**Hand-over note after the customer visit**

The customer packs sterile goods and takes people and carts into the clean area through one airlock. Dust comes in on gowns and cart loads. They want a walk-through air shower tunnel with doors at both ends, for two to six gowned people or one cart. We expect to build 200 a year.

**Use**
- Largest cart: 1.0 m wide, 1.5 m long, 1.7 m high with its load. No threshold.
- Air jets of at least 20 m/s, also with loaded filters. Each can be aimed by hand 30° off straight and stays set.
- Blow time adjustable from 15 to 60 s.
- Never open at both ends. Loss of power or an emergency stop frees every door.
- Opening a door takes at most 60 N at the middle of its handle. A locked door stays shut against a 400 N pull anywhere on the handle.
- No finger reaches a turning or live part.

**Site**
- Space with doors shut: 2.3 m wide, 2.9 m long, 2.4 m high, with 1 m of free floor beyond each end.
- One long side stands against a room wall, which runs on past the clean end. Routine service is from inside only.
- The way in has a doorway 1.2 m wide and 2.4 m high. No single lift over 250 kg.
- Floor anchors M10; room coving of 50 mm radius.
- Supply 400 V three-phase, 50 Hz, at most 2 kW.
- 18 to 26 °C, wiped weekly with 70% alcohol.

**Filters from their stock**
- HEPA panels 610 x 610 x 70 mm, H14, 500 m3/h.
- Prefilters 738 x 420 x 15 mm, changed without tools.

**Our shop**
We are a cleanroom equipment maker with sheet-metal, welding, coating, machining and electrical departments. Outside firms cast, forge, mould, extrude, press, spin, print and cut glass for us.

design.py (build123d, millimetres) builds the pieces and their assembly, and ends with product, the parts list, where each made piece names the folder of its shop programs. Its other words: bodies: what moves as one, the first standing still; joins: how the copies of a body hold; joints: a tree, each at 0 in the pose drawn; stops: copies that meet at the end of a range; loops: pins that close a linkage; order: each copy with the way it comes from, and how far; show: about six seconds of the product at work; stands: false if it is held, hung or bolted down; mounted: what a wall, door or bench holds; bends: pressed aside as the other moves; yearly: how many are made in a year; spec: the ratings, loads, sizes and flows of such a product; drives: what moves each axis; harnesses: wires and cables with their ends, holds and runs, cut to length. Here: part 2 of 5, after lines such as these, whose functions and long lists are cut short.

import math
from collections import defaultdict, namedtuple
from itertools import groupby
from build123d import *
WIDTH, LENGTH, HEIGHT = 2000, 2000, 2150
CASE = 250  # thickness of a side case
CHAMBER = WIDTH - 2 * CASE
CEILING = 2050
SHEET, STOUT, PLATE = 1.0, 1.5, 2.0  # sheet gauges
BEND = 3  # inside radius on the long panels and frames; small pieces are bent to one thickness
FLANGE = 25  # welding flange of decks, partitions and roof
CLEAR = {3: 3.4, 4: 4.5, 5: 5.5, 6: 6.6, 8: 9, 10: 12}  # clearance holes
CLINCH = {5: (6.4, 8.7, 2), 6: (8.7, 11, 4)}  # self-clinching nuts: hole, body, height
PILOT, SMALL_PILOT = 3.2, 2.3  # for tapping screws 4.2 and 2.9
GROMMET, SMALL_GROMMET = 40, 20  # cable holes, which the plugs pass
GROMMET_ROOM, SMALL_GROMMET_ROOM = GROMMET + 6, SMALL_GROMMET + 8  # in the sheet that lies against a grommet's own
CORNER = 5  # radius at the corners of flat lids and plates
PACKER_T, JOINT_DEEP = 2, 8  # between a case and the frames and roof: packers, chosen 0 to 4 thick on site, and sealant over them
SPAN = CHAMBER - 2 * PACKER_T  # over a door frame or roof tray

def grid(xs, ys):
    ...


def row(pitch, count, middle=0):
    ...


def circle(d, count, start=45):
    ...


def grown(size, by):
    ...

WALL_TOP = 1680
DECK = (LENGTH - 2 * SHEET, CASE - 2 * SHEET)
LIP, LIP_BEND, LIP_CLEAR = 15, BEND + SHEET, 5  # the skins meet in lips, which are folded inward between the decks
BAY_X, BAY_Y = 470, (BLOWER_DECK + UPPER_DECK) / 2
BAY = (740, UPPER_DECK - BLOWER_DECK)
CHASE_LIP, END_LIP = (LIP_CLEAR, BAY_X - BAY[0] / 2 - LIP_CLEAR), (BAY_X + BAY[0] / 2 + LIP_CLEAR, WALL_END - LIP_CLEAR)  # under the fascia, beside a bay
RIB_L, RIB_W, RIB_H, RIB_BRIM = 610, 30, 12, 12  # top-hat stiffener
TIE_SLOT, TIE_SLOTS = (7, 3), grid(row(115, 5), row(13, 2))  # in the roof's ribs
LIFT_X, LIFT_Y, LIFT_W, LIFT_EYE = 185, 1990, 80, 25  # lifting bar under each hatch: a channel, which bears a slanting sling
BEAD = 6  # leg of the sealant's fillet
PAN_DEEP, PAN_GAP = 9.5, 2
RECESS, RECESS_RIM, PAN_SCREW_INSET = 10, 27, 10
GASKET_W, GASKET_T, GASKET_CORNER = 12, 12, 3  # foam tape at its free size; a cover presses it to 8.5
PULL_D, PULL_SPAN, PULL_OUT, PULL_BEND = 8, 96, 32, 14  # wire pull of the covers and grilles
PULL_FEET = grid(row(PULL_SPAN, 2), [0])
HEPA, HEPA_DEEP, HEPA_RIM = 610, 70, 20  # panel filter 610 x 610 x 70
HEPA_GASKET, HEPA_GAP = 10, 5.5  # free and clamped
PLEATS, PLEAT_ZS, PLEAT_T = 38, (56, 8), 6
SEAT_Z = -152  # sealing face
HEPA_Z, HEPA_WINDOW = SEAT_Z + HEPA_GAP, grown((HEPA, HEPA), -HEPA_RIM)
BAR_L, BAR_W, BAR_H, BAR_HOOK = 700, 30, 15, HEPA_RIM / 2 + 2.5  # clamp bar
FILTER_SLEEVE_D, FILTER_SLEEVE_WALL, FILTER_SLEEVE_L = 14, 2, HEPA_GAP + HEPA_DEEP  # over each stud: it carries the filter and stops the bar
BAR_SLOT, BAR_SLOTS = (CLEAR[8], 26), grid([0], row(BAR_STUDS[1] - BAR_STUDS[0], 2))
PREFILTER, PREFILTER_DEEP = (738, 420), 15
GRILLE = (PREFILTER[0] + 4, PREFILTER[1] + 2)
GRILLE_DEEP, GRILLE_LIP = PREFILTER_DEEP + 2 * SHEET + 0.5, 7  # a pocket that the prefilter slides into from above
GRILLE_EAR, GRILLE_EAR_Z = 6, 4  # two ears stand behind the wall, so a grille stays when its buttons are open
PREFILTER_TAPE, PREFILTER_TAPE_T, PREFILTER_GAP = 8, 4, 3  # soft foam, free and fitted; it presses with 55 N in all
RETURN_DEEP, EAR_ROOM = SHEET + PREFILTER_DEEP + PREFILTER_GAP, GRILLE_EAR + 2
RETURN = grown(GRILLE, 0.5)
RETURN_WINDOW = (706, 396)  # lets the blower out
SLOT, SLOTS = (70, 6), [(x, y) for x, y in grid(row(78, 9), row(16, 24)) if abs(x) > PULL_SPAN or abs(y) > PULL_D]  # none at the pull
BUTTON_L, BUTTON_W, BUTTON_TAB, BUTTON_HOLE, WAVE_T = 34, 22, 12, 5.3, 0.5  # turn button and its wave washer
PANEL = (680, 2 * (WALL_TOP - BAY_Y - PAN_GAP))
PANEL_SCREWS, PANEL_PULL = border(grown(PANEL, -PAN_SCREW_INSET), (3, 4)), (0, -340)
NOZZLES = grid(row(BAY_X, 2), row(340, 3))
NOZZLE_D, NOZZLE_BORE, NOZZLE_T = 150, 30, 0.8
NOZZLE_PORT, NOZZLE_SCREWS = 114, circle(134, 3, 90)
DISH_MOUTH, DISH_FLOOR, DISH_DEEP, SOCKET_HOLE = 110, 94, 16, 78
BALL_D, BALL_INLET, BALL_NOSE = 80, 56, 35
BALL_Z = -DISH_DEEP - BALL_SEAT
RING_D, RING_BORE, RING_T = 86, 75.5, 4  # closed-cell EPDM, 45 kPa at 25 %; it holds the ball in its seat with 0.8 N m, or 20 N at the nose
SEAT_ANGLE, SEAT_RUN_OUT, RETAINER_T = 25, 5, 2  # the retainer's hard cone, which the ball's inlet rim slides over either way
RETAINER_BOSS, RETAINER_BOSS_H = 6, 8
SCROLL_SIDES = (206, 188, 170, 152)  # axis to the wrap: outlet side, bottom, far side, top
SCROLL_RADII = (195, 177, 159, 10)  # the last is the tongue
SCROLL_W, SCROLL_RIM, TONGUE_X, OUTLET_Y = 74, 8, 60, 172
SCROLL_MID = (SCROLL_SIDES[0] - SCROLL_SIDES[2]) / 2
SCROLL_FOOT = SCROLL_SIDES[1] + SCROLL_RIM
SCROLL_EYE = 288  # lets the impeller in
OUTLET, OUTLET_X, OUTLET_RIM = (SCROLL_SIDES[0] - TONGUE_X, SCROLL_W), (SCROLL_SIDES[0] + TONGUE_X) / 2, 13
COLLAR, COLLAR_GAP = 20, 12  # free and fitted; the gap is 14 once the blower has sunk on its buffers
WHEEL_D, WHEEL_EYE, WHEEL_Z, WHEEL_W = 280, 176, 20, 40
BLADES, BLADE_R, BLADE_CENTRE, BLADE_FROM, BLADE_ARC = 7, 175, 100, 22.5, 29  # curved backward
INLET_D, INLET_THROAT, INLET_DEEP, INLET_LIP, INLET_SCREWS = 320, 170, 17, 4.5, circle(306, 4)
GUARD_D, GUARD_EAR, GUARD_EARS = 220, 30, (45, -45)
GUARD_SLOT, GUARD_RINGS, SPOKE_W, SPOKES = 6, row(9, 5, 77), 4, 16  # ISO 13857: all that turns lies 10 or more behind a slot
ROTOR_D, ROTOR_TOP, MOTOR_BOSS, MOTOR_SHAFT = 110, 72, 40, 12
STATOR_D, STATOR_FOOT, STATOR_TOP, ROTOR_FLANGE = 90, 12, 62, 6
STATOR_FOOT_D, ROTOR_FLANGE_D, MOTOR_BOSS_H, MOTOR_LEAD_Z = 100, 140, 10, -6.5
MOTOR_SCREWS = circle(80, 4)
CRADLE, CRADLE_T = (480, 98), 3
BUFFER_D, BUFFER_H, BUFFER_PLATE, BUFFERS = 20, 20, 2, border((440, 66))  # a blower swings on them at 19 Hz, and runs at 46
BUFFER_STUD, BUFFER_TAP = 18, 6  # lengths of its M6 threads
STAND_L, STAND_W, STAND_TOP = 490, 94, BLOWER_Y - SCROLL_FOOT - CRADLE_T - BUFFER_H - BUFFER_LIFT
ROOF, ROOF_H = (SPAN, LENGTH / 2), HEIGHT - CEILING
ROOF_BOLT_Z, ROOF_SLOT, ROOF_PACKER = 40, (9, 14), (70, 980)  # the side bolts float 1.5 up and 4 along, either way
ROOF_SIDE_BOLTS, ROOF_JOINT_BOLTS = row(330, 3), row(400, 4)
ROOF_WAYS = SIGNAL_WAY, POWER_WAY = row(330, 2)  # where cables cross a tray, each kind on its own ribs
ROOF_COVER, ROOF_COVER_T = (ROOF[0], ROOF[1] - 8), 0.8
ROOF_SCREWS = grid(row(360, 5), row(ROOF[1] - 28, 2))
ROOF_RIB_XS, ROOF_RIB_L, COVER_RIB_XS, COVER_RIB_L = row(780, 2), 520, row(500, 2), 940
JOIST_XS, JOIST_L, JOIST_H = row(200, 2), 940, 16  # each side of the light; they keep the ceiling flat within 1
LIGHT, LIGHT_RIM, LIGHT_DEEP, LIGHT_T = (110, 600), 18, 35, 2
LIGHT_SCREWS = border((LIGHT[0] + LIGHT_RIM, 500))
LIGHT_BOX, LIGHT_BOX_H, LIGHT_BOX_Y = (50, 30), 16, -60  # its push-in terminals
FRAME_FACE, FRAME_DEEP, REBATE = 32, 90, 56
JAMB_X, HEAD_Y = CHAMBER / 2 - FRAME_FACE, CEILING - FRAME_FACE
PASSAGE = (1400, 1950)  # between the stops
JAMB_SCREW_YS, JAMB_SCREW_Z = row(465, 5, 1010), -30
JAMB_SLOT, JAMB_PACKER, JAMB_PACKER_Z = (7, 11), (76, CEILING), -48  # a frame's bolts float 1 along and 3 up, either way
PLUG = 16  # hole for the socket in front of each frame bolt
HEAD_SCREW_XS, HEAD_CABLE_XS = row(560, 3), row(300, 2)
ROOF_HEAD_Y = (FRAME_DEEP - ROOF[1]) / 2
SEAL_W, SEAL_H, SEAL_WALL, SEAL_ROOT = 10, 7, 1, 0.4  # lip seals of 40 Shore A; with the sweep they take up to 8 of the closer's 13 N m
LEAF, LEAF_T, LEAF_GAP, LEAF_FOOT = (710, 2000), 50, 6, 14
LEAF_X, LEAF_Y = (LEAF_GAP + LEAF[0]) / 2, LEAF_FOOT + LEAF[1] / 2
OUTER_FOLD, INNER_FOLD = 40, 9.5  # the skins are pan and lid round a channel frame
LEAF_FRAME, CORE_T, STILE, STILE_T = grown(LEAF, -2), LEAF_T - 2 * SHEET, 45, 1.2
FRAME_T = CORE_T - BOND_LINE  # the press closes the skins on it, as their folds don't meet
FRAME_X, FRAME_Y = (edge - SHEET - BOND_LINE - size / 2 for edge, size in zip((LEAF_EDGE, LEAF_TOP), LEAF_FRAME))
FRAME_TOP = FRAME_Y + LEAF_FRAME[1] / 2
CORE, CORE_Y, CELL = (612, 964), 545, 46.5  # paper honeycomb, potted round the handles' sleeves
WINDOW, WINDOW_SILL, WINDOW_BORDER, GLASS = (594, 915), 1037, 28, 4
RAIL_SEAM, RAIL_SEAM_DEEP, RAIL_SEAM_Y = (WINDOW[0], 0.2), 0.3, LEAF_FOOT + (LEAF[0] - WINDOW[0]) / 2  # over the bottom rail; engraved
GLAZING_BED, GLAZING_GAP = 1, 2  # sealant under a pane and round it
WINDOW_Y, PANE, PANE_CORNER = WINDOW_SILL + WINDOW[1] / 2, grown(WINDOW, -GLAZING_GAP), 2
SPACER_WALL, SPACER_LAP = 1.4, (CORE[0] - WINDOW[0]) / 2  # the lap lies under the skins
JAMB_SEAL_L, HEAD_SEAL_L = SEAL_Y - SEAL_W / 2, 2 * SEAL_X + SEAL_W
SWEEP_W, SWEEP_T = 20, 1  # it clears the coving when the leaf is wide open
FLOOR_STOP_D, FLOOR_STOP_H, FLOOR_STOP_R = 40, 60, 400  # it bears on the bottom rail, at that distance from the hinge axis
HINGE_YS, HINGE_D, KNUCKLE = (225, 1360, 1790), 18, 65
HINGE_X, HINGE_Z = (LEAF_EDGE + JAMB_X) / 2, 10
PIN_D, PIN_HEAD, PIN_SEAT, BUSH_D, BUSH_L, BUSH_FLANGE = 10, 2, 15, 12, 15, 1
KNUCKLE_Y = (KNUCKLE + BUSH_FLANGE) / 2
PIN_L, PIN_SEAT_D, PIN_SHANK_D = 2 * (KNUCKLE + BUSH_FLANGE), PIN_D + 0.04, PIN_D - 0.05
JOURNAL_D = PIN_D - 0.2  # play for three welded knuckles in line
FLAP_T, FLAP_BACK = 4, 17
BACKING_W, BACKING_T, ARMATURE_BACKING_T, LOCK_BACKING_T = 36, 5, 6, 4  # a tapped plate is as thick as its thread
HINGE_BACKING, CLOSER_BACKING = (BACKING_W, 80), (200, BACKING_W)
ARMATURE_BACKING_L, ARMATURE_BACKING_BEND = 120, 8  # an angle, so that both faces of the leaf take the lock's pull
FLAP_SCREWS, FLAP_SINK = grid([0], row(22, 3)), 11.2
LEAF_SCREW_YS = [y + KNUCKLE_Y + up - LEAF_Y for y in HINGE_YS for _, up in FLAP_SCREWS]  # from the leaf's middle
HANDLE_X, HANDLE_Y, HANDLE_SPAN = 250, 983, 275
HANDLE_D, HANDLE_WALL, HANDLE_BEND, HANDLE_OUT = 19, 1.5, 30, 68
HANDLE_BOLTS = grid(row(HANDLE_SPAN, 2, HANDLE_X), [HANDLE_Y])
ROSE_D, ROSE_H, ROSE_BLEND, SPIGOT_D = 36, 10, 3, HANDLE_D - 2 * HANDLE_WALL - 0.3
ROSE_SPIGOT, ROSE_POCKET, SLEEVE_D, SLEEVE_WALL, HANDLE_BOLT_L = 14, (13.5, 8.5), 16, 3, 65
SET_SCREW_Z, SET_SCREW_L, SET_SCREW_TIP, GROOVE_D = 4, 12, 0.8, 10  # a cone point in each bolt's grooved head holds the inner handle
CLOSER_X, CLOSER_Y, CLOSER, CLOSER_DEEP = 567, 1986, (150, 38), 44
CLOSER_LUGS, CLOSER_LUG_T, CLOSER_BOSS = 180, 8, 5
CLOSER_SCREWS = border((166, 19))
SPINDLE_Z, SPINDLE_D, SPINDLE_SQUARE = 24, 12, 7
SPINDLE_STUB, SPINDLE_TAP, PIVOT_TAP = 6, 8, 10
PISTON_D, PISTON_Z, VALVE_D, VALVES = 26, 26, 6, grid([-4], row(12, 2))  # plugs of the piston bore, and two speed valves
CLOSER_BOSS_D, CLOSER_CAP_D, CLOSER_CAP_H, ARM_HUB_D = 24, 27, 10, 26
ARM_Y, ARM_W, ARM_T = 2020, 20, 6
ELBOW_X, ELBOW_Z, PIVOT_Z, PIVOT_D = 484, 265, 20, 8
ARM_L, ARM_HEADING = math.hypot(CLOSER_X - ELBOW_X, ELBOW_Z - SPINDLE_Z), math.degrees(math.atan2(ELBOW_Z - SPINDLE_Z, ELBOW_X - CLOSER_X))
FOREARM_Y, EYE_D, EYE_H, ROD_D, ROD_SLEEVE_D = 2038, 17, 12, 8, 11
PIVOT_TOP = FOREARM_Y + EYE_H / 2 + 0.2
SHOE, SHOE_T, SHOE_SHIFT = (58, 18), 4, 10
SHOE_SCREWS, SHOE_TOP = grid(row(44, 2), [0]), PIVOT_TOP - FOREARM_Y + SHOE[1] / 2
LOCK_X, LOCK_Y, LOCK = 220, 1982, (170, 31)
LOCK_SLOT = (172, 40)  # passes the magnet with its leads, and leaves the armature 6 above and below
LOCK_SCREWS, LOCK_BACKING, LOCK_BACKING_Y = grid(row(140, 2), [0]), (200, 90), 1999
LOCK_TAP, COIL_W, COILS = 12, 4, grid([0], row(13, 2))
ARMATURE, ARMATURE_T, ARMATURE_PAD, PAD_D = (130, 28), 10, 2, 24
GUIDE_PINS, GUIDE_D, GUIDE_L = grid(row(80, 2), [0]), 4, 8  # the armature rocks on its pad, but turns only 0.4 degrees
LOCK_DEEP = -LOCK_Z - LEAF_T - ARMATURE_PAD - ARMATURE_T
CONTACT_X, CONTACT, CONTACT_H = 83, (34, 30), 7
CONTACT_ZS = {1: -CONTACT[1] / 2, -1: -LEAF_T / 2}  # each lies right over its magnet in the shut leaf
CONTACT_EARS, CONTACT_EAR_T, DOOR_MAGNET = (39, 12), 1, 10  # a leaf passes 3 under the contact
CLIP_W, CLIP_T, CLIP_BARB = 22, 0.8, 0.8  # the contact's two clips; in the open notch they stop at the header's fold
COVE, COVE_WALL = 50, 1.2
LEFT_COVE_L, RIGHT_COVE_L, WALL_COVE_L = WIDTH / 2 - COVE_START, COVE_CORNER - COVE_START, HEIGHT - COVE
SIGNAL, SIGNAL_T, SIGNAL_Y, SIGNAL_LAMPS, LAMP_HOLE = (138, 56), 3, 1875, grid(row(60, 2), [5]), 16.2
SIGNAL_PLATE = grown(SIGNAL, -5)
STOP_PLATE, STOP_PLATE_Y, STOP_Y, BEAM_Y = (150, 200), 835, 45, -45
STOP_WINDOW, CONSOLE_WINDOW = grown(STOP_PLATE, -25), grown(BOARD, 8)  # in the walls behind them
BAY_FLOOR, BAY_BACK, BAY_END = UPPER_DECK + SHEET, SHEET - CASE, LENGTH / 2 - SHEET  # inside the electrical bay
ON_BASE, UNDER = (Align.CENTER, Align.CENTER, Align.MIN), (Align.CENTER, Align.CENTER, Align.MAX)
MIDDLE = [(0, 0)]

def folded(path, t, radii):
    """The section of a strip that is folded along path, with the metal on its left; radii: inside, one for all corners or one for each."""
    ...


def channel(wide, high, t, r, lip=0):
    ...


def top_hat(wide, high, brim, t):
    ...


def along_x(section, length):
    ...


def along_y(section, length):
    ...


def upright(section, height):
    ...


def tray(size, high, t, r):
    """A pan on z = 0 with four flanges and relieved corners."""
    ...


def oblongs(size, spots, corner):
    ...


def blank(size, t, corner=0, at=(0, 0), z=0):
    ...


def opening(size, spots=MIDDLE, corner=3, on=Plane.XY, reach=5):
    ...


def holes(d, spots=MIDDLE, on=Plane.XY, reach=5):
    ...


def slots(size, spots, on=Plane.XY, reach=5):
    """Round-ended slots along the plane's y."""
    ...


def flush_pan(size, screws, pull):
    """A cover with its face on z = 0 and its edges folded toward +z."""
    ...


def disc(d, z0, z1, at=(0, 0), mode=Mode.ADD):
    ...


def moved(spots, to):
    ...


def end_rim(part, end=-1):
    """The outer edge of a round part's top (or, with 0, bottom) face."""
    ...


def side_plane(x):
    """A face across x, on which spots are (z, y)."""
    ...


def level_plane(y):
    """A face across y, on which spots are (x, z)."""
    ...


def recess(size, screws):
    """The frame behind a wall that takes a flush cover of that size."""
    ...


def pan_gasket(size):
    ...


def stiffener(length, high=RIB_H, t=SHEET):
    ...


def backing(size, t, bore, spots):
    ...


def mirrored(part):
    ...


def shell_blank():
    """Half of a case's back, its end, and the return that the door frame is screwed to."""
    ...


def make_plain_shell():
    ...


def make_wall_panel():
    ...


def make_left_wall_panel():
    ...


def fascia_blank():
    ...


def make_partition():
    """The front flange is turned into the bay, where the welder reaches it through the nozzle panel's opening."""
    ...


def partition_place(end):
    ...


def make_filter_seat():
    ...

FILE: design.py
def make_lacing_rib():
    with BuildPart() as rib:
        add(stiffener(ROOF_RIB_L))
        opening(TIE_SLOT, TIE_SLOTS, 1, Plane.XY.offset(RIB_H))
    return rib.part


def make_lifting_bar():
    with BuildPart() as bar:
        tray((DECK[1], LIFT_W), FLANGE, PLATE, PLATE)
        holes(LIFT_EYE)
    return bar.part


def make_bay_sealant():
    """Fillets along the seams of a filter bay, round the back of its filter seat and all round the nozzle panel's recess; they close the corner reliefs."""
    depth, outside, reliefs = DECK[1], grown(PANEL, PAN_GAP + STOUT), grown(PANEL, PAN_GAP - STOUT)
    with BuildPart() as rooms:
        for z0, z1 in ((BAY_BACK, SEAT_Z - STOUT), (SEAT_Z, -SHEET)):
            blank(BAY, z1 - z0, z=z0)
        chamfer(rooms.edges() - rooms.edges().filter_by(Axis.Y).group_by(Axis.Z)[-1], BEAD)
    with BuildPart() as beads:
        blank(BAY, depth, z=BAY_BACK)
        add(rooms.part, mode=Mode.SUBTRACT)
        extrude(Plane.XY.offset(-SHEET) * oblongs(grown(outside, BEAD), MIDDLE, 0), SHEET - RECESS - STOUT, taper=25)
        for size in ((outside[0], reliefs[1]), (reliefs[0], outside[1])):
            opening(size, corner=0, reach=RECESS + STOUT)
        with Locations((0, 0, SEAT_Z - STOUT)):
            add(make_filter_seat(), mode=Mode.SUBTRACT)
        with Locations(*map(partition_place, HANDS)):
            add(make_partition(), mode=Mode.SUBTRACT)
        opening((HEPA, HEPA), reach=depth)
    return beads.part


def make_base_sealant():
    """A bead round the base pan's rim and in its corners, which goes on up the grooves in the back and under the stop plate."""
    floor, sill = grown(DECK, -BEND - STOUT), STOP_PLATE_Y - STOP_WINDOW[1] / 2
    with BuildPart() as rim:
        blank(DECK, FLANGE + BEAD / 2, BEND)
        for size in ((DECK[0], floor[1]), (floor[0], DECK[1])):
            opening(size, corner=0, reach=FLANGE)
        opening(grown(DECK, -BEAD / 2), corner=2 * BEAD, reach=2 * FLANGE)
    with BuildPart() as beads:
        blank((2 * LIP_BEND, HEIGHT), SHEET, at=(0, HEIGHT / 2), z=-CASE)
        blank((2 * LIP_BEND, sill), SHEET, at=(0, sill / 2), z=-SHEET)
        add([shell_blank(), make_plain_shell(), make_wall_panel(), make_left_wall_panel()], mode=Mode.SUBTRACT)
        with Locations(Pos(0, 0, -CASE / 2) * UP):
            add(rim.part)
    return beads.part


def make_wall_sealant():
    """Flush in the grooves of a chamber wall: under the fascia from end to end, and down the middle to the stop plate."""
    head = STOP_PLATE_Y + STOP_WINDOW[1] / 2
    with BuildPart() as beads:
        blank((2 * END_LIP[1], 2 * LIP_BEND), SHEET, at=(0, WALL_TOP), z=-SHEET)
        blank((2 * LIP_BEND, WALL_TOP - head), SHEET, at=(0, (WALL_TOP + head) / 2), z=-SHEET)
        add([make_wall_panel(), make_left_wall_panel(), fascia_blank()], mode=Mode.SUBTRACT)
        opening(grown(PANEL, PAN_GAP / 2), grid(row(2 * BAY_X, 2), [BAY_Y]), 0)
    return beads.part


def make_joint_sealant():
    """Up both ends and along the top of the joint between a case and the frames and roof."""
    with BuildPart() as bead:
        blank((LENGTH, HEIGHT), PACKER_T, at=(0, HEIGHT / 2))
        opening(grown((LENGTH, 2 * HEIGHT), -JOINT_DEEP), corner=0)
    return bead.part


def make_chamber_sealant():
    """Fillets where the cases meet roof, door frames and floor and where the roof meets the headers, and a flush joint between the roof's trays."""
    inside, bend = LENGTH - 2 * FRAME_DEEP, BEND + SHEET
    with BuildPart() as room:
        blank((CHAMBER, inside), CEILING)
        chamfer(room.edges() - room.edges().filter_by(Axis.X).group_by(Axis.Z)[0], BEAD)
    with BuildPart() as beads:
        blank((CHAMBER, inside), CEILING)
        add(room.part, mode=Mode.SUBTRACT)
        with BuildSketch(Plane.YZ):
            with Locations((0, CEILING)):
                Rectangle(BEAD, BEND, align=(Align.CENTER, Align.MIN))
            with Locations(*grid(row(2 * bend, 2), [CEILING + bend])):
                Circle(bend, mode=Mode.SUBTRACT)
        extrude(amount=CHAMBER / 2, both=True)
        with BuildSketch(Plane.XZ):
            with Locations((CHAMBER / 2, CEILING)):
                Rectangle(PACKER_T + bend, bend, align=(Align.MAX, Align.MIN))
            with Locations((SPAN / 2 - bend, CEILING + bend)):
                Circle(bend, mode=Mode.SUBTRACT)
            mirror(about=Plane.YZ)
        extrude(amount=inside / 2, both=True)
    return beads.part


# ---------------------------------------------------------------- filters and grilles

def make_hepa_frame():
    with BuildPart() as frame:
        blank((HEPA, HEPA), HEPA_DEEP)
        fillet(end_rim(frame), STOUT)
        opening(HEPA_WINDOW, corner=0, reach=HEPA_DEEP)
    return frame.part


def make_hepa_pack():
    inside = HEPA_WINDOW[0]
    folds = [(x, PLEAT_ZS[k % 2]) for k, x in enumerate(row(inside / (2 * PLEATS), 2 * PLEATS + 1))]
    with BuildPart() as pack:
        with BuildSketch(Plane.XZ):
            Polygon(*folds, *[(x, z + PLEAT_T) for x, z in reversed(folds)])
        extrude(amount=inside / 2, both=True)
    return pack.part


def make_hepa_gasket():
    with BuildPart() as gasket:
        blank(grown((HEPA, HEPA), -2), HEPA_GASKET, z=-HEPA_GAP)
        opening(grown(HEPA_WINDOW, 3), corner=0, reach=HEPA_GASKET)
    return gasket.part


def make_clamp_bar():
    with BuildPart() as bar:
        along_y(folded([(-BAR_W / 2, BAR_H), (-BAR_W / 2, 0), (BAR_HOOK, 0), (BAR_HOOK, -BAR_H)], STOUT, STOUT), BAR_L)  # the outer leg centres the filter
        slots(BAR_SLOT, BAR_SLOTS)
    return bar.part


def make_filter_sleeve():
    return make_ring(FILTER_SLEEVE_D, FILTER_SLEEVE_D - 2 * FILTER_SLEEVE_WALL, FILTER_SLEEVE_L)


def make_prefilter_seat():
    wide, high = grown(RETURN, SHEET)
    with BuildPart() as seat:
        tray((wide, high + EAR_ROOM), RETURN_DEEP, SHEET, SHEET)
        opening(RETURN_WINDOW, [(0, -EAR_ROOM / 2)])
    return seat.part


def make_prefilter_gasket():
    with BuildPart() as gasket:
        blank(grown(RETURN_WINDOW, PREFILTER_TAPE), PREFILTER_TAPE_T, GASKET_CORNER)
        opening(RETURN_WINDOW)
    return gasket.part


def make_prefilter_frame():
    with BuildPart() as frame:
        blank(PREFILTER, PREFILTER_DEEP)
        fillet(end_rim(frame) + end_rim(frame, 0), STOUT)
        opening(grown(PREFILTER, -PREFILTER_DEEP), corner=0, reach=PREFILTER_DEEP)
    return frame.part


def make_prefilter_mat():
    with BuildPart() as mat:
        blank(grown(PREFILTER, -PREFILTER_DEEP), PREFILTER_DEEP - 4, z=2)
    return mat.part


def make_return_grille():
    (wide, high), bend = GRILLE, 2 * SHEET
    with BuildPart() as grille:
        extrude(level_plane(high / 2) * channel(wide, GRILLE_DEEP, SHEET, SHEET, GRILLE_LIP), high - bend, dir=BELOW)
        along_x(folded([(-high / 2, PREFILTER_DEEP), (-high / 2, 0), (0, 0)], SHEET, SHEET), wide - 2 * GRILLE_LIP - 2 * bend)
        with Locations(*[(x, high / 2, GRILLE_EAR_Z) for x in row(wide - SHEET, 2)]):
            Box(SHEET, 2 * GRILLE_EAR, PREFILTER_DEEP - GRILLE_EAR_Z, align=ON_BASE)
        fillet(grille.edges().filter_by(Axis.X).group_by(Axis.Y)[-1], 2)
        with BuildSketch():
            with Locations(*SLOTS):
                SlotOverall(*SLOT)
        extrude(amount=SHEET, mode=Mode.SUBTRACT)
        holes(PULL_D, PULL_FEET)
    return grille.part


def make_turn_button():
    """A channel: its legs are the grip, and its round bends ride up on the grille."""
    with BuildPart() as button:
        extrude(level_plane(BUTTON_L) * channel(BUTTON_W, BUTTON_TAB, PLATE, BEND), BUTTON_L + BUTTON_W / 2, dir=BELOW)
        fillet(button.edges().filter_by(Axis.X).group_by(Axis.Z)[-1], 3)
        holes(BUTTON_HOLE)
    return button.part


# ---------------------------------------------------------------- nozzles

def make_panel_recess():
    return recess(PANEL, PANEL_SCREWS)


def make_nozzle_panel():
    with BuildPart() as panel:
        flush_pan(PANEL, PANEL_SCREWS, PANEL_PULL)
        holes(NOZZLE_PORT, NOZZLES)
        holes(CLEAR[3], [screw for nozzle in NOZZLES for screw in moved(NOZZLE_SCREWS, nozzle)])
    return panel.part


def make_panel_gasket():
    return pan_gasket(PANEL)


def make_nozzle_flange():
    path = [(SOCKET_HOLE / 2, -DISH_DEEP), (DISH_FLOOR / 2, -DISH_DEEP), (DISH_MOUTH / 2, 0), (NOZZLE_D / 2, 0)]
    with BuildPart() as flange:
        revolve(Plane.XZ * folded(path, NOZZLE_T, 2), Axis.Z)
        holes(CLEAR[3], NOZZLE_SCREWS)
    return flange.part


def retainer_path():
    """The retainer's inside, from its throat to its rim: a cone that touches the ball."""
    slope = Vector(0, 1).rotate(Axis.Z, -SEAT_ANGLE)
    touch = Vector(0, BALL_Z + STOUT) + Vector(BALL_D / 2, 0).rotate(Axis.Z, -SEAT_ANGLE)
    return [touch - slope * SEAT_RUN_OUT, touch - slope * (touch.Y / slope.Y), Vector(NOZZLE_D / 2, 0)]


def make_nozzle_retainer():
    with BuildPart() as retainer:
        revolve(Plane.XZ * folded(retainer_path()[::-1], RETAINER_T, 1), Axis.Z)
        with Locations(*[(*spot, -RETAINER_T) for spot in NOZZLE_SCREWS]):
            Cone(RETAINER_BOSS / 2 - 0.2, RETAINER_BOSS / 2, RETAINER_BOSS_H - RETAINER_T, align=UNDER)
        holes(SMALL_PILOT, NOZZLE_SCREWS, reach=RETAINER_BOSS_H)
    return retainer.part


def ball_outline(inset):
    """A circle with the nose that ends the swivel."""
    with BuildSketch() as outline:
        Circle(BALL_D / 2 - inset)
        Rectangle(BALL_NOSE - 2 * inset, BALL_D / 2 - inset, align=(Align.CENTER, Align.MIN))
        fillet(outline.vertices().group_by(Axis.Y)[-2], 2 * NOZZLE_T + inset)
        fillet(outline.vertices().group_by(Axis.Y)[-1].filter_by(lambda corner: abs(corner.X) > 1), 3 * NOZZLE_T - inset)
    return outline.sketch


def make_nozzle_ball():
    inlet = math.sqrt(BALL_D ** 2 - BALL_INLET ** 2)
    with BuildPart() as ball:
        with BuildSketch(Plane.XZ):
            add(ball_outline(0))
            add(ball_outline(NOZZLE_T), mode=Mode.SUBTRACT)
            Rectangle(NOZZLE_BORE, 2 * BALL_D, mode=Mode.SUBTRACT)
            Polygon((0, 0), (-BALL_INLET, -inlet), (BALL_INLET, -inlet), mode=Mode.SUBTRACT)
            split(bisect_by=Plane.YZ)
        revolve(axis=Axis.Z)
    return ball.part


def make_friction_ring():
    return make_ring(RING_D, RING_BORE, RING_T)


# ---------------------------------------------------------------- blower

def scroll_plate(t, z):
    right, _, left, _ = SCROLL_SIDES
    with BuildSketch(Plane.XY.offset(z)) as outline:
        with Locations((SCROLL_MID, (OUTLET_Y - SCROLL_FOOT) / 2)):
            Rectangle(left + right + 2 * SCROLL_RIM, OUTLET_Y + SCROLL_FOOT)
        fillet(outline.vertices().group_by(Axis.Y)[-1].sort_by(Axis.X)[0], SCROLL_RADII[2])
    extrude(outline.sketch, t)


def make_scroll_back():
    with BuildPart() as back:
        scroll_plate(PLATE, -PLATE)
        holes(MOTOR_BOSS + 0.4)
        holes(CLEAR[6], MOTOR_SCREWS)
    return back.part


def make_scroll_front():
    with BuildPart() as front:
        scroll_plate(STOUT, 0)
        holes(SCROLL_EYE)
        holes(PILOT, INLET_SCREWS)
    return front.part


def make_scroll_wrap():
    right, low, left, top = SCROLL_SIDES
    with BuildPart() as wrap:
        extrude(folded([(right, OUTLET_Y), (right, -low), (-left, -low), (-left, top), (TONGUE_X, top), (TONGUE_X, OUTLET_Y)], SHEET, SCROLL_RADII), SCROLL_W, dir=(0, 0, 1))
    return wrap.part


def make_outlet_flange():
    with BuildPart() as flange:
        blank(grown(OUTLET, OUTLET_RIM), PLATE, 3)
        opening(OUTLET, corner=0)
    return flange.part


def make_outlet_collar():
    with BuildPart() as collar:
        blank(grown(OUTLET, OUTLET_RIM), COLLAR, 3)
        opening(grown(OUTLET, 2.5), corner=0, reach=COLLAR)
    return collar.part


def make_blower_cradle():
    with BuildPart() as cradle:
        blank(CRADLE, CRADLE_T, 8)
        holes(CLEAR[6], BUFFERS)
    return cradle.part


def make_blower_stand():
    with BuildPart() as stand:
        along_y(top_hat(STAND_L, STAND_TOP - STOUT, FLANGE, PLATE), STAND_W)
        holes(CLINCH[6][0], BUFFERS, Plane.XY.offset(STAND_TOP - STOUT))
    return stand.part


def make_impeller():
    with BuildPart() as blade:
        with BuildSketch(Plane.XZ):
            with Locations((BLADE_R, 0)):
                Rectangle(STOUT, WHEEL_W, align=Align.MIN)
        revolve(axis=Axis.Z, revolution_arc=BLADE_ARC)
    with BuildPart() as wheel:
        add(make_ring(WHEEL_D, ROTOR_D, STOUT))
        with PolarLocations(0, BLADES), Locations(Pos(-BLADE_CENTRE, 0, STOUT) * Rot(0, 0, -BLADE_FROM - BLADE_ARC)):
            add(blade.part)
        with Locations((0, 0, STOUT + WHEEL_W)):
            add(make_ring(WHEEL_D, WHEEL_EYE, STOUT))
    return wheel.part


def make_inlet_ring():
    path = [(INLET_THROAT / 2 - INLET_LIP, -INLET_DEEP), (INLET_THROAT / 2, -INLET_DEEP), (INLET_THROAT / 2, 0), (INLET_D / 2, 0)]
    with BuildPart() as ring:
        revolve(Plane.XZ * folded(path, SHEET, (2, 12)), Axis.Z)
        holes(CLEAR[4], INLET_SCREWS)
    return ring.part


def make_inlet_guard():
    with BuildSketch() as slots:
        for r in reversed(GUARD_RINGS):
            Circle(r + GUARD_SLOT / 2)
            Circle(r - GUARD_SLOT / 2, mode=Mode.SUBTRACT)
        with PolarLocations(GUARD_D / 4, SPOKES):
            Rectangle(GUARD_D / 2, SPOKE_W, mode=Mode.SUBTRACT)
    with BuildPart() as guard:
        with BuildSketch():
            Circle(GUARD_D / 2)
            for turn in GUARD_EARS:
                SlotOverall(INLET_D, GUARD_EAR, rotation=turn)
        extrude(amount=PLATE)
        extrude(slots.sketch, PLATE, mode=Mode.SUBTRACT)
        holes(CLEAR[4], INLET_SCREWS)
    return guard.part


def make_motor_stator():
    with BuildPart() as stator:
        disc(STATOR_FOOT_D, 0, STATOR_FOOT)
        disc(STATOR_D, STATOR_FOOT, STATOR_TOP)
        disc(MOTOR_BOSS, -MOTOR_BOSS_H, 0)  # the lead leaves this boss sideways
        disc(MOTOR_SHAFT + 0.1, 4, STATOR_TOP, mode=Mode.SUBTRACT)
        holes(6, MOTOR_SCREWS, reach=STATOR_FOOT - 1)
    return stator.part


def make_motor_rotor():
    with BuildPart() as rotor:
        disc(ROTOR_D, WHEEL_Z, ROTOR_TOP)
        fillet(end_rim(rotor), 12)
        disc(ROTOR_FLANGE_D, WHEEL_Z - ROTOR_FLANGE, WHEEL_Z)
        disc(STATOR_D + 1, 0, STATOR_TOP + 0.5, mode=Mode.SUBTRACT)
        disc(MOTOR_SHAFT, 4.1, STATOR_TOP + 0.5)
    return rotor.part


def make_rubber_buffer():
    with BuildPart() as buffer:
        disc(BUFFER_D, BUFFER_PLATE, BUFFER_H - BUFFER_PLATE)
        disc(BUFFER_D - 0.6, 0, BUFFER_H)  # bonded end plates
        disc(6, -BUFFER_STUD, 0)
        disc(6, BUFFER_H - BUFFER_TAP, BUFFER_H, mode=Mode.SUBTRACT)
    return buffer.part


# ---------------------------------------------------------------- roof

def make_roof_tray():
    bend = BEND + SHEET
    with BuildPart() as roof:
        along_x(channel(ROOF[1], ROOF_H, SHEET, BEND, FLANGE), ROOF[0] - 2 * bend)  # with lips for the cover
        along_y(channel(ROOF[0], ROOF_H, SHEET, BEND), ROOF[1] - 2 * bend)
        with Locations((0, (SHEET - ROOF[1]) / 2, ROOF_H / 2)):
            Box(ROOF[0] - SHEET, SHEET, ROOF_H - 2 * bend - SHEET)  # the face over the doors closes its corners
        for x in row(ROOF[0], 2):
            slots(ROOF_SLOT, grid([ROOF_BOLT_Z], ROOF_SIDE_BOLTS), side_plane(x))
            holes(GROMMET_ROOM, grid([ROOF_BOLT_Z], ROOF_WAYS), side_plane(x))
        holes(CLEAR[6], grid(ROOF_JOINT_BOLTS, [ROOF_BOLT_Z]), level_plane(ROOF[1] / 2))
        slots(JAMB_SLOT, grid(HEAD_SCREW_XS, [ROOF_HEAD_Y]))
        holes(SMALL_GROMMET, grid(HEAD_CABLE_XS, [ROOF_HEAD_Y]))
        opening(grown(LIGHT, 1), corner=1)
        holes(PILOT, LIGHT_SCREWS)
        holes(PILOT, ROOF_SCREWS, Plane.XY.offset(ROOF_H))
    return roof.part


def make_roof_packer():
    with BuildPart() as packer:
        blank(ROOF_PACKER, PACKER_T, CORNER, z=-PACKER_T / 2)
        slots(ROOF_SLOT, grid([0], ROOF_SIDE_BOLTS))
        holes(GROMMET_ROOM, grid([0], ROOF_WAYS))
    return packer.part


def make_ceiling_joist():
    return stiffener(JOIST_L, JOIST_H)


def make_roof_cover():
    with BuildPart() as cover:
        blank(ROOF_COVER, ROOF_COVER_T, CORNER)
        holes(CLEAR[4], ROOF_SCREWS)
    return cover.part


def make_cover_rib():
    return stiffener(COVER_RIB_L)


def make_light_housing():
    with BuildPart() as housing:
        blank(grown(LIGHT, LIGHT_RIM), LIGHT_T, 4, z=-LIGHT_T)
        blank(LIGHT, LIGHT_DEEP)
        blank(LIGHT_BOX, LIGHT_BOX_H, 2, (0, LIGHT_BOX_Y), LIGHT_DEEP)
        opening(grown(LIGHT, -LIGHT_T), corner=0, reach=LIGHT_DEEP - LIGHT_T)
        holes(CLEAR[4], LIGHT_SCREWS)
    return housing.part


def make_light_diffuser():
    with BuildPart() as diffuser:
        blank(grown(LIGHT, -LIGHT_T), LIGHT_T, z=-LIGHT_T)
    return diffuser.part


# ---------------------------------------------------------------- door frame

def frame_path(back, reveal, stop):
    return [(back, 0), (reveal, 0), (reveal, -REBATE), (stop, -REBATE), (stop, -FRAME_DEEP)]


def make_right_jamb():
    with BuildPart() as jamb:
        upright(folded([*frame_path(SPAN / 2, JAMB_X, PASSAGE[0] / 2), (SPAN / 2, -FRAME_DEEP)], STOUT, BEND), CEILING)
        holes(PLUG, grid([JAMB_SCREW_Z], JAMB_SCREW_YS), side_plane(JAMB_X))
        holes(CLEAR[5], [s for y in HINGE_YS for s in moved(FLAP_SCREWS, (-LEAF_T / 2, y - KNUCKLE_Y))], side_plane(JAMB_X))
    return jamb.part


def make_left_jamb():
    return mirrored(make_right_jamb())


def make_jamb_back():
    with BuildPart() as back:
        blank((FRAME_DEEP - 2 * STOUT, CEILING), STOUT, at=(0, CEILING / 2), z=-STOUT / 2)
        slots(JAMB_SLOT, grid([-FRAME_DEEP / 2 - JAMB_SCREW_Z], JAMB_SCREW_YS))
    return back.part


def make_jamb_packer():
    with BuildPart() as packer:
        blank(JAMB_PACKER, PACKER_T, CORNER, (0, CEILING / 2), -PACKER_T / 2)
        slots(JAMB_SLOT, grid([JAMB_PACKER_Z - JAMB_SCREW_Z], JAMB_SCREW_YS))
    return packer.part


def make_header():
    with BuildPart() as header:
        along_x(folded(frame_path(CEILING, HEAD_Y, PASSAGE[1]), STOUT, BEND), 2 * JAMB_X)
        for hand in (1, -1):
            with Locations((hand * (PASSAGE[0] + FRAME_FACE) / 2, HEAD_Y, BEND + 1 - REBATE)):
                Box(FRAME_FACE, 2 * FRAME_DEEP, FRAME_DEEP, align=UNDER, mode=Mode.SUBTRACT)  # coped to the jamb's stop
            opening(LOCK_SLOT, [(hand * LOCK_X, LOCK_Y)], 2, Plane.XY.offset(-REBATE))
            holes(CLINCH[5][0], moved(SHOE_SCREWS, (hand * (ELBOW_X - SHOE_SHIFT), FOREARM_Y)))
            opening(grown(CONTACT, 0.2), [(hand * CONTACT_X, CONTACT_ZS[hand])], 0, level_plane(HEAD_Y), CONTACT_H + 0.25)
    return header.part


def make_header_back():
    with BuildPart() as back:
        along_x(folded([(-FRAME_DEEP / 2, CEILING - PASSAGE[1] - STOUT), (-FRAME_DEEP / 2, 0), (FRAME_DEEP / 2 - STOUT, 0)], STOUT, BEND), PASSAGE[0])
        for x in row(2 * LOCK_X, 2):
            holes(CLEAR[4], moved(LOCK_SCREWS, (x, CEILING - LOCK_Y)), level_plane(-FRAME_DEEP / 2))
        holes(CLINCH[5][0], grid(HEAD_SCREW_XS, [0]))
        holes(SMALL_GROMMET_ROOM, grid(HEAD_CABLE_XS, [0]))
    return back.part


def seal_strip(length):
    """Along y, with its foot on z = 0. The lip arches over from the edge at -x and turns down again, so that a leaf can wipe past it either way."""
    arch = SEAL_H - SEAL_W / 2
    with BuildPart() as seal:
        with BuildSketch(Plane.XZ):
            with Locations((0, arch)):
                Circle(SEAL_W / 2)
                Circle(SEAL_W / 2 - SEAL_WALL, mode=Mode.SUBTRACT)
                Polygon((0, 0), (SEAL_W, SEAL_W), (-SEAL_W, SEAL_W), (-SEAL_W, 0), align=None, mode=Mode.INTERSECT)
            add(folded([(-SEAL_W / 2, arch), (-SEAL_W / 2, 0), (SEAL_W / 2, 0)], SEAL_WALL, SEAL_ROOT))
        extrude(amount=length / 2, both=True)
    return seal.part


def make_jamb_seal():
    return seal_strip(JAMB_SEAL_L)


def make_head_seal():
    return seal_strip(HEAD_SEAL_L)


def make_meeting_seal():
    return seal_strip(LEAF[1])


def make_lock_backing():
    return backing(LOCK_BACKING, LOCK_BACKING_T, CLEAR[4], moved(LOCK_SCREWS, (0, LOCK_Y - LOCK_BACKING_Y)))


def make_lock_magnet():
    with BuildPart() as magnet:
        blank(LOCK, LOCK_DEEP)
        opening((ARMATURE[0], COIL_W), COILS, 0, Plane.XY.offset(LOCK_DEEP), 0.5)  # potted coil between three poles
        holes(4, LOCK_SCREWS, reach=LOCK_TAP)
    return magnet.part


def make_lock_armature():
    with BuildPart() as armature:
        blank(ARMATURE, ARMATURE_T, 2)
        with Locations((0, 0, ARMATURE_T)):
            CounterSinkHole(CLEAR[6] / 2, 1.12 * 6 + 0.5, counter_sink_angle=90)
        for pin in GUIDE_PINS:
            disc(GUIDE_D, -GUIDE_L, 0, pin)
    return armature.part


def make_door_contact():
    side, catch = CONTACT[0] / 2, -STOUT - 0.2
    with BuildPart() as contact:
        blank(CONTACT, CONTACT_H + CONTACT_EAR_T, z=-CONTACT_H)
        opening((2 * (CLIP_T + CLIP_BARB), CLIP_W + 2), grid(row(CONTACT[0], 2), [0]), 0, reach=CONTACT_H - CLIP_T)
        blank(CONTACT_EARS, CONTACT_EAR_T, 2)
        with BuildSketch(Plane.XZ):
            Polygon((side - CLIP_T, -CONTACT_H), (side, -CONTACT_H), (side + CLIP_BARB, catch), (side + CLIP_BARB - CLIP_T, catch))
            mirror(about=Plane.YZ)
        extrude(amount=CLIP_W / 2, both=True)
    return contact.part


# ---------------------------------------------------------------- leaf; the pieces of its frame lie about its middle plane and serve both hands

def edge_channel(length):
    """A channel along x with its web on y = 0 and its legs mitred."""
    bend = BEND + STILE_T
    with BuildPart() as member:
        extrude(Plane.ZY * channel(FRAME_T, STILE, STILE_T, BEND), length / 2 - bend, both=True)
        with BuildSketch():
            Polygon((length / 2 - bend, bend), (length / 2 - bend, STILE), (length / 2 - STILE, STILE))
            mirror(about=Plane.YZ)
        extrude(amount=FRAME_T, both=True, mode=Mode.SUBTRACT)
        with Locations((0, STILE_T / 2)):
            Box(length - 2 * STILE_T, STILE_T, FRAME_T - 2 * bend - 1)  # the webs meet for a corner weld
    return member.part


def make_meeting_stile():
    return edge_channel(LEAF_FRAME[1])


def make_bottom_rail():
    return edge_channel(LEAF_FRAME[0])

def make_hinge_stile():
    with BuildPart() as stile:
        add(edge_channel(LEAF_FRAME[1]))
        holes(CLEAR[5], moved(grid(LEAF_SCREW_YS, [0]), (LEAF_Y - FRAME_Y, 0)), level_plane(0))
    return stile.part


def make_top_rail():
    lock, shift = (FRAME_X - LOCK_X, FRAME_TOP - LOCK_Y), CONTACT_ZS[1] - CONTACT_ZS[-1]
    with BuildPart() as rail:
        add(edge_channel(LEAF_FRAME[0]))
        holes(CLEAR[5], moved(CLOSER_SCREWS, (FRAME_X - CLOSER_X, FRAME_TOP - CLOSER_Y)) + moved(GUIDE_PINS, lock), reach=LEAF_T)
        holes(CLEAR[6], [lock], reach=LEAF_T)
        slots(grown((DOOR_MAGNET, DOOR_MAGNET + shift), 0.05), [(FRAME_X - CONTACT_X, shift / 2)], level_plane(0))  # one end for each hand's magnet
    return rail.part


def on_skin(spots):
    return moved(spots, (-LEAF_X, -LEAF_Y))


def skin(fold):
    """About the leaf's middle, with its face on z = 0 and its hinge edge toward +x."""
    tray(LEAF, fold, SHEET, BEND)
    opening(WINDOW, on_skin([(LEAF_X, WINDOW_Y)]), 0)
    holes(CLEAR[8], on_skin(HANDLE_BOLTS))


def outer_skin(hand):
    with BuildPart() as pan:
        skin(OUTER_FOLD)
        holes(CLEAR[5], on_skin(moved(CLOSER_SCREWS, (CLOSER_X, CLOSER_Y))))
        holes(CLEAR[6], grid([LEAF_T / 2], LEAF_SCREW_YS), side_plane(LEAF[0] / 2))
        holes(DOOR_MAGNET + 1, [(CONTACT_X - LEAF_X, -CONTACT_ZS[hand])], level_plane(LEAF[1] / 2))
        opening(RAIL_SEAM, on_skin([(LEAF_X, RAIL_SEAM_Y)]), 0, reach=RAIL_SEAM_DEEP)
    return pan.part


def make_left_outer_skin():
    return outer_skin(-1)


def make_right_outer_skin():
    return mirrored(outer_skin(1))


def make_right_inner_skin():
    with BuildPart() as lid:
        skin(INNER_FOLD)
        holes(CLEAR[6], on_skin(moved(MIDDLE + GUIDE_PINS, (LOCK_X, LOCK_Y))))
    return lid.part


def make_left_inner_skin():
    return mirrored(make_right_inner_skin())


def make_honeycomb_core():
    step, sleeves = CELL * math.cos(math.radians(30)), moved(HANDLE_BOLTS, (-LEAF_X, -CORE_Y))
    columns, rows = row(step, int(CORE[0] / step - 0.4)), row(CELL, int(CORE[1] / CELL - 0.5))
    cell = Wire.make_polygon(circle((CELL - 0.5) * CELL / step, 6, 0))
    spots = [(x, y + (-1) ** k * CELL / 4) for k, x in enumerate(columns) for y in rows]
    cells = [cell.moved(Pos(*spot)) for spot in spots if all(math.dist(spot, sleeve) > step for sleeve in sleeves)]
    with BuildPart() as core:
        extrude(Face(Wire.make_rect(*CORE), cells), CORE_T, dir=(0, 0, 1))
        holes(SLEEVE_D + 0.1, sleeves, reach=CORE_T)
    return core.part


def spacer_section():
    """Across the window's edge (0), toward the window: skins lie on the wide part, panes are bedded on the narrow one."""
    wide, narrow = FRAME_T / 2, LEAF_T / 2 - GLASS - GLAZING_BED
    with BuildSketch() as section:
        Polygon((-SPACER_LAP, -wide), (0, -wide), (0, -narrow), (WINDOW_BORDER, -narrow), (WINDOW_BORDER, narrow), (0, narrow), (0, wide), (-SPACER_LAP, wide))
        offset(amount=-SPACER_WALL, kind=Kind.INTERSECTION, mode=Mode.SUBTRACT)
    return section.sketch


def window_spacer(length):
    with BuildPart() as spacer:
        along_x(spacer_section(), length + 4 * SPACER_LAP)
        for end in (1, -1):
            split(bisect_by=Plane((end * length / 2, 0, 0), z_dir=(-end, -1, 0)))  # mitres
    return spacer.part


def make_upright_spacer():
    return window_spacer(WINDOW[1])


def make_level_spacer():
    return window_spacer(WINDOW[0])


def make_pane():
    with BuildPart() as pane:
        blank(PANE, GLASS, PANE_CORNER)
    return pane.part


def make_glazing_sealant():
    with BuildPart() as bed:
        blank(WINDOW, GLAZING_BED + GLASS, z=-GLAZING_BED)
        add(make_pane(), mode=Mode.SUBTRACT)
        opening(grown(WINDOW, -WINDOW_BORDER), corner=0)
    return bed.part


def make_door_sweep():
    with BuildPart() as sweep_strip:
        with BuildSketch(Plane.ZY):
            Rectangle(SWEEP_W, SWEEP_T, align=(Align.CENTER, Align.MAX))
            with GridLocations(SWEEP_W - SWEEP_T, 1, 2, 1):
                Rectangle(SWEEP_T, LEAF_FOOT, align=(Align.CENTER, Align.MAX))  # two lips brush the floor
        extrude(amount=LEAF[0] / 2, both=True)
    return sweep_strip.part


def make_hinge_backing():
    return backing(HINGE_BACKING, BACKING_T, 5, FLAP_SCREWS)


def make_closer_backing():
    return backing(CLOSER_BACKING, BACKING_T, 5, CLOSER_SCREWS)


def make_armature_backing():
    """Its tapped leg lies on the top rail's inner leg; its foot spans the rail and is welded to the outer one."""
    edge, span = BACKING_W / 2, FRAME_T - 2 * STILE_T
    with BuildPart() as angle:
        along_x(folded([(-edge, span), (-edge, 0), (edge, 0)], ARMATURE_BACKING_T, ARMATURE_BACKING_BEND), ARMATURE_BACKING_L)
        holes(6, reach=ARMATURE_BACKING_T)
        holes(CLEAR[4], GUIDE_PINS, reach=ARMATURE_BACKING_T)
    return angle.part


def make_hinge_flap():
    reach = LEAF_T / 2 + HINGE_Z - HINGE_D / 2
    with BuildPart() as flap:
        blank((reach + FLAP_BACK, KNUCKLE), FLAP_T, at=((reach - FLAP_BACK) / 2, 0))
        fillet(flap.edges().filter_by(Axis.Z).group_by(Axis.X)[0], 6)
        with Locations(*[(*spot, FLAP_T) for spot in FLAP_SCREWS]):
            CounterSinkHole(CLEAR[5] / 2, FLAP_SINK / 2, counter_sink_angle=90)  # ISO 10642
    return flap.part


def knuckle(bore):
    with BuildPart() as barrel:
        Cylinder(HINGE_D / 2, KNUCKLE)
        Hole(bore / 2)
        chamfer(barrel.edges().filter_by(GeomType.CIRCLE), 0.5)
    return barrel.part


def make_frame_knuckle():
    return knuckle(BUSH_D)


def make_leaf_knuckle():
    return knuckle(PIN_D)


def make_hinge_pin():
    with BuildPart() as pin:
        disc(HINGE_D, 0, PIN_HEAD)
        disc(PIN_SEAT_D, -PIN_SEAT, 0)  # pressed into the leaf's knuckle
        disc(PIN_SHANK_D, -KNUCKLE, 0)
        disc(JOURNAL_D, -PIN_L, 0)
        chamfer(end_rim(pin) + end_rim(pin, 0), 1)
    return pin.part


def make_hinge_bush():
    with BuildPart() as bush:
        disc(HINGE_D, 0, BUSH_FLANGE)
        disc(BUSH_D, BUSH_FLANGE - BUSH_L, 0)  # sold oversize for a press fit in an H7 bore
        Hole(PIN_D / 2)
    return bush.part


def make_handle():
    x, top = HANDLE_SPAN / 2, HANDLE_OUT - ROSE_H
    with BuildPart() as handle:
        with BuildLine(Plane.XZ):
            FilletPolyline((-x, 0), (-x, top), (x, top), (x, 0), radius=HANDLE_BEND)
        with BuildSketch():
            with Locations((-x, 0)):
                Circle(HANDLE_D / 2)
                Circle(HANDLE_D / 2 - HANDLE_WALL, mode=Mode.SUBTRACT)
        sweep()
    return handle.part


def rose_blank():
    with BuildPart() as rose:
        disc(ROSE_D, 0, ROSE_H)
        fillet(end_rim(rose), ROSE_BLEND)
        disc(SPIGOT_D, ROSE_H, ROSE_H + ROSE_SPIGOT)  # in the tube
        chamfer(end_rim(rose), 1)
    return rose.part


def make_outer_rose():
    with BuildPart() as rose:
        add(rose_blank())
        Hole(8 / 2)  # M8
    return rose.part


def make_inner_rose():
    with BuildPart() as rose:
        add(rose_blank())
        disc(ROSE_POCKET[0], 0, ROSE_POCKET[1], mode=Mode.SUBTRACT)  # takes the through bolt's head
        with Locations(Location((0, 0, SET_SCREW_Z), (90, 0, 0))):
            Cylinder(4 / 2, ROSE_D, align=ON_BASE, mode=Mode.SUBTRACT)  # M4
    return rose.part


def make_handle_sleeve():
    return make_ring(SLEEVE_D, SLEEVE_D - 2 * SLEEVE_WALL, CORE_T)  # keeps the through bolt from crushing the leaf


def make_armature_pad():
    return make_ring(PAD_D, CLEAR[6], ARMATURE_PAD)


def make_door_magnet():
    with BuildPart() as magnet:
        disc(DOOR_MAGNET, 0, 5)
    return magnet.part


def make_closer_body():
    with BuildPart() as body:
        Box(*CLOSER, CLOSER_DEEP, align=ON_BASE)
        fillet(body.edges().filter_by(Axis.X).group_by(Axis.Z)[-1], 9)
        blank((CLOSER_LUGS, CLOSER[1]), CLOSER_LUG_T, 4)
        with Locations(Location((0, 0, PISTON_Z), (0, 90, 0))):
            Cylinder(PISTON_D / 2, CLOSER[0] + 4)
            for valve in VALVES:
                disc(VALVE_D, 0, CLOSER[0] / 2 + 3, valve)
        with Locations(Location((0, 0, SPINDLE_Z), (90, 0, 0))):
            Cylinder(CLOSER_BOSS_D / 2, CLOSER[1] + 2 * CLOSER_BOSS)
            Cylinder(SPINDLE_D / 2 + 0.05, 2 * CLOSER[1], mode=Mode.SUBTRACT)
        holes(CLEAR[5], CLOSER_SCREWS, reach=CLOSER_LUG_T)
    return body.part


def make_closer_spindle():
    seat = ARM_Y - CLOSER_Y
    with BuildPart() as spindle:
        disc(SPINDLE_D, -CLOSER[1] / 2 - CLOSER_BOSS - SPINDLE_STUB, seat)
        blank((SPINDLE_SQUARE, SPINDLE_SQUARE), ARM_T - 0.5, z=seat)
        disc(5, seat - SPINDLE_TAP, seat + ARM_T, mode=Mode.SUBTRACT)
    return spindle.part


def make_closer_cap():
    with BuildPart() as cap:
        disc(CLOSER_CAP_D, 0, CLOSER_CAP_H)
        fillet(end_rim(cap), 6)
        disc(SPINDLE_D, 0, SPINDLE_STUB - 0.2, mode=Mode.SUBTRACT)
    return cap.part


def pivot_post(at, base):
    """A shouldered pin for the forearm's eye, tapped M5; base is the height of the piece's origin."""
    top = PIVOT_TOP - base
    disc(EYE_D, 0, FOREARM_Y - EYE_H / 2 - base, at)
    disc(PIVOT_D, 0, top, at)
    disc(5, top - PIVOT_TAP, top, at, Mode.SUBTRACT)


def make_closer_arm():
    with BuildPart() as arm:
        with BuildSketch():
            with Locations((ARM_L / 2, 0)):
                SlotCenterToCenter(ARM_L, ARM_W)
            Circle(ARM_HUB_D / 2)
            Rectangle(SPINDLE_SQUARE + 0.05, SPINDLE_SQUARE + 0.05, mode=Mode.SUBTRACT)
        extrude(amount=ARM_T)
        pivot_post((ARM_L, 0), ARM_Y)
    return arm.part


def make_closer_forearm():
    length = ELBOW_Z - PIVOT_Z
    with BuildPart() as forearm:
        with Locations((0, 0), (length, 0)):
            Cylinder(EYE_D / 2, EYE_H)
        with Locations(Rot(0, 90, 0)):
            disc(ROD_D, 0, length)
            disc(ROD_SLEEVE_D, length * 0.4, length)  # the rod screws into it to set the length
        holes(PIVOT_D + 0.1, [(0, 0), (length, 0)], reach=EYE_H)
    return forearm.part


def closer_shoe(hand):
    with BuildPart() as shoe:
        with BuildSketch(Plane.XZ.offset(SHOE_T - PIVOT_Z)):
            with Locations((-hand * SHOE_SHIFT, SHOE[1] / 2)):
                RectangleRounded(*SHOE, 3)
                with Locations(*SHOE_SCREWS):
                    Circle(CLEAR[5] / 2, mode=Mode.SUBTRACT)
        extrude(amount=-SHOE_T)
        blank((EYE_D - 4, PIVOT_Z), (SHOE[1] - EYE_H) / 2, at=(0, PIVOT_Z / 2))
        pivot_post((0, 0), FOREARM_Y - SHOE[1] / 2)
    return shoe.part


def make_right_shoe():
    return closer_shoe(1)


def make_left_shoe():
    return closer_shoe(-1)


def make_floor_stop():
    with BuildPart() as post:
        disc(FLOOR_STOP_D, 0, FLOOR_STOP_H)
        fillet(end_rim(post), 3)
        disc(10, 0, 20, mode=Mode.SUBTRACT)  # M10, screwed down on the stud of a floor anchor
    return post.part


# ---------------------------------------------------------------- coving

def cove_section(hollow=True):
    with BuildSketch() as void:
        with Locations((COVE_WALL, COVE_WALL)):
            Rectangle(COVE * 0.7, COVE * 0.7, align=Align.MIN)
        with Locations((COVE, COVE)):
            Circle(COVE, mode=Mode.SUBTRACT)
    with BuildSketch() as section:
        Rectangle(COVE, COVE, align=Align.MIN)
        with Locations((COVE, COVE)):
            Circle(COVE - COVE_WALL, mode=Mode.SUBTRACT)
        if hollow:
            add(void.sketch, mode=Mode.SUBTRACT)
    return section.sketch


def cove(start, end, mitre=0):
    """Along x; with mitre (1 or -1) it is cut for an outside corner at x = 0, and lies on that side of it."""
    with BuildPart() as strip:
        extrude(Plane.YZ.offset(start) * cove_section(), end - start, dir=(1, 0, 0))
        if mitre:
            split(bisect_by=Plane((0, 0, 0), z_dir=(mitre, 0, 1)))
    return strip.part


def make_left_cove():
    return cove(-2 * COVE, LEFT_COVE_L, 1)


def make_side_cove():
    return cove(-LENGTH, 2 * COVE, -1)


def make_right_cove():
    return cove(0, RIGHT_COVE_L)


def make_wall_cove():
    return cove(0, WALL_COVE_L)


def make_cove_end():
    with BuildPart() as cap:
        revolve(Plane.XZ * cove_section(False), Axis.Z, 90)
    return cap.part


def make_cove_corner():
    with BuildPart() as corner:
        Box(COVE, COVE, COVE, align=Align.MIN)
        with Locations((0, COVE, COVE)):
            Sphere(COVE - COVE_WALL, rotation=(0, 0, 135), mode=Mode.SUBTRACT)
    return corner.part


# ---------------------------------------------------------------- controls

def make_signal_bezel():
    with BuildPart() as bezel:
        blank(SIGNAL, SIGNAL_T, 2)
        holes(LAMP_HOLE, SIGNAL_LAMPS)
    return bezel.part


def make_signal_plate():
    with BuildPart() as plate:
        blank(SIGNAL_PLATE, SHEET, 1)
        holes(LAMP_HOLE, SIGNAL_LAMPS)
    return plate.part
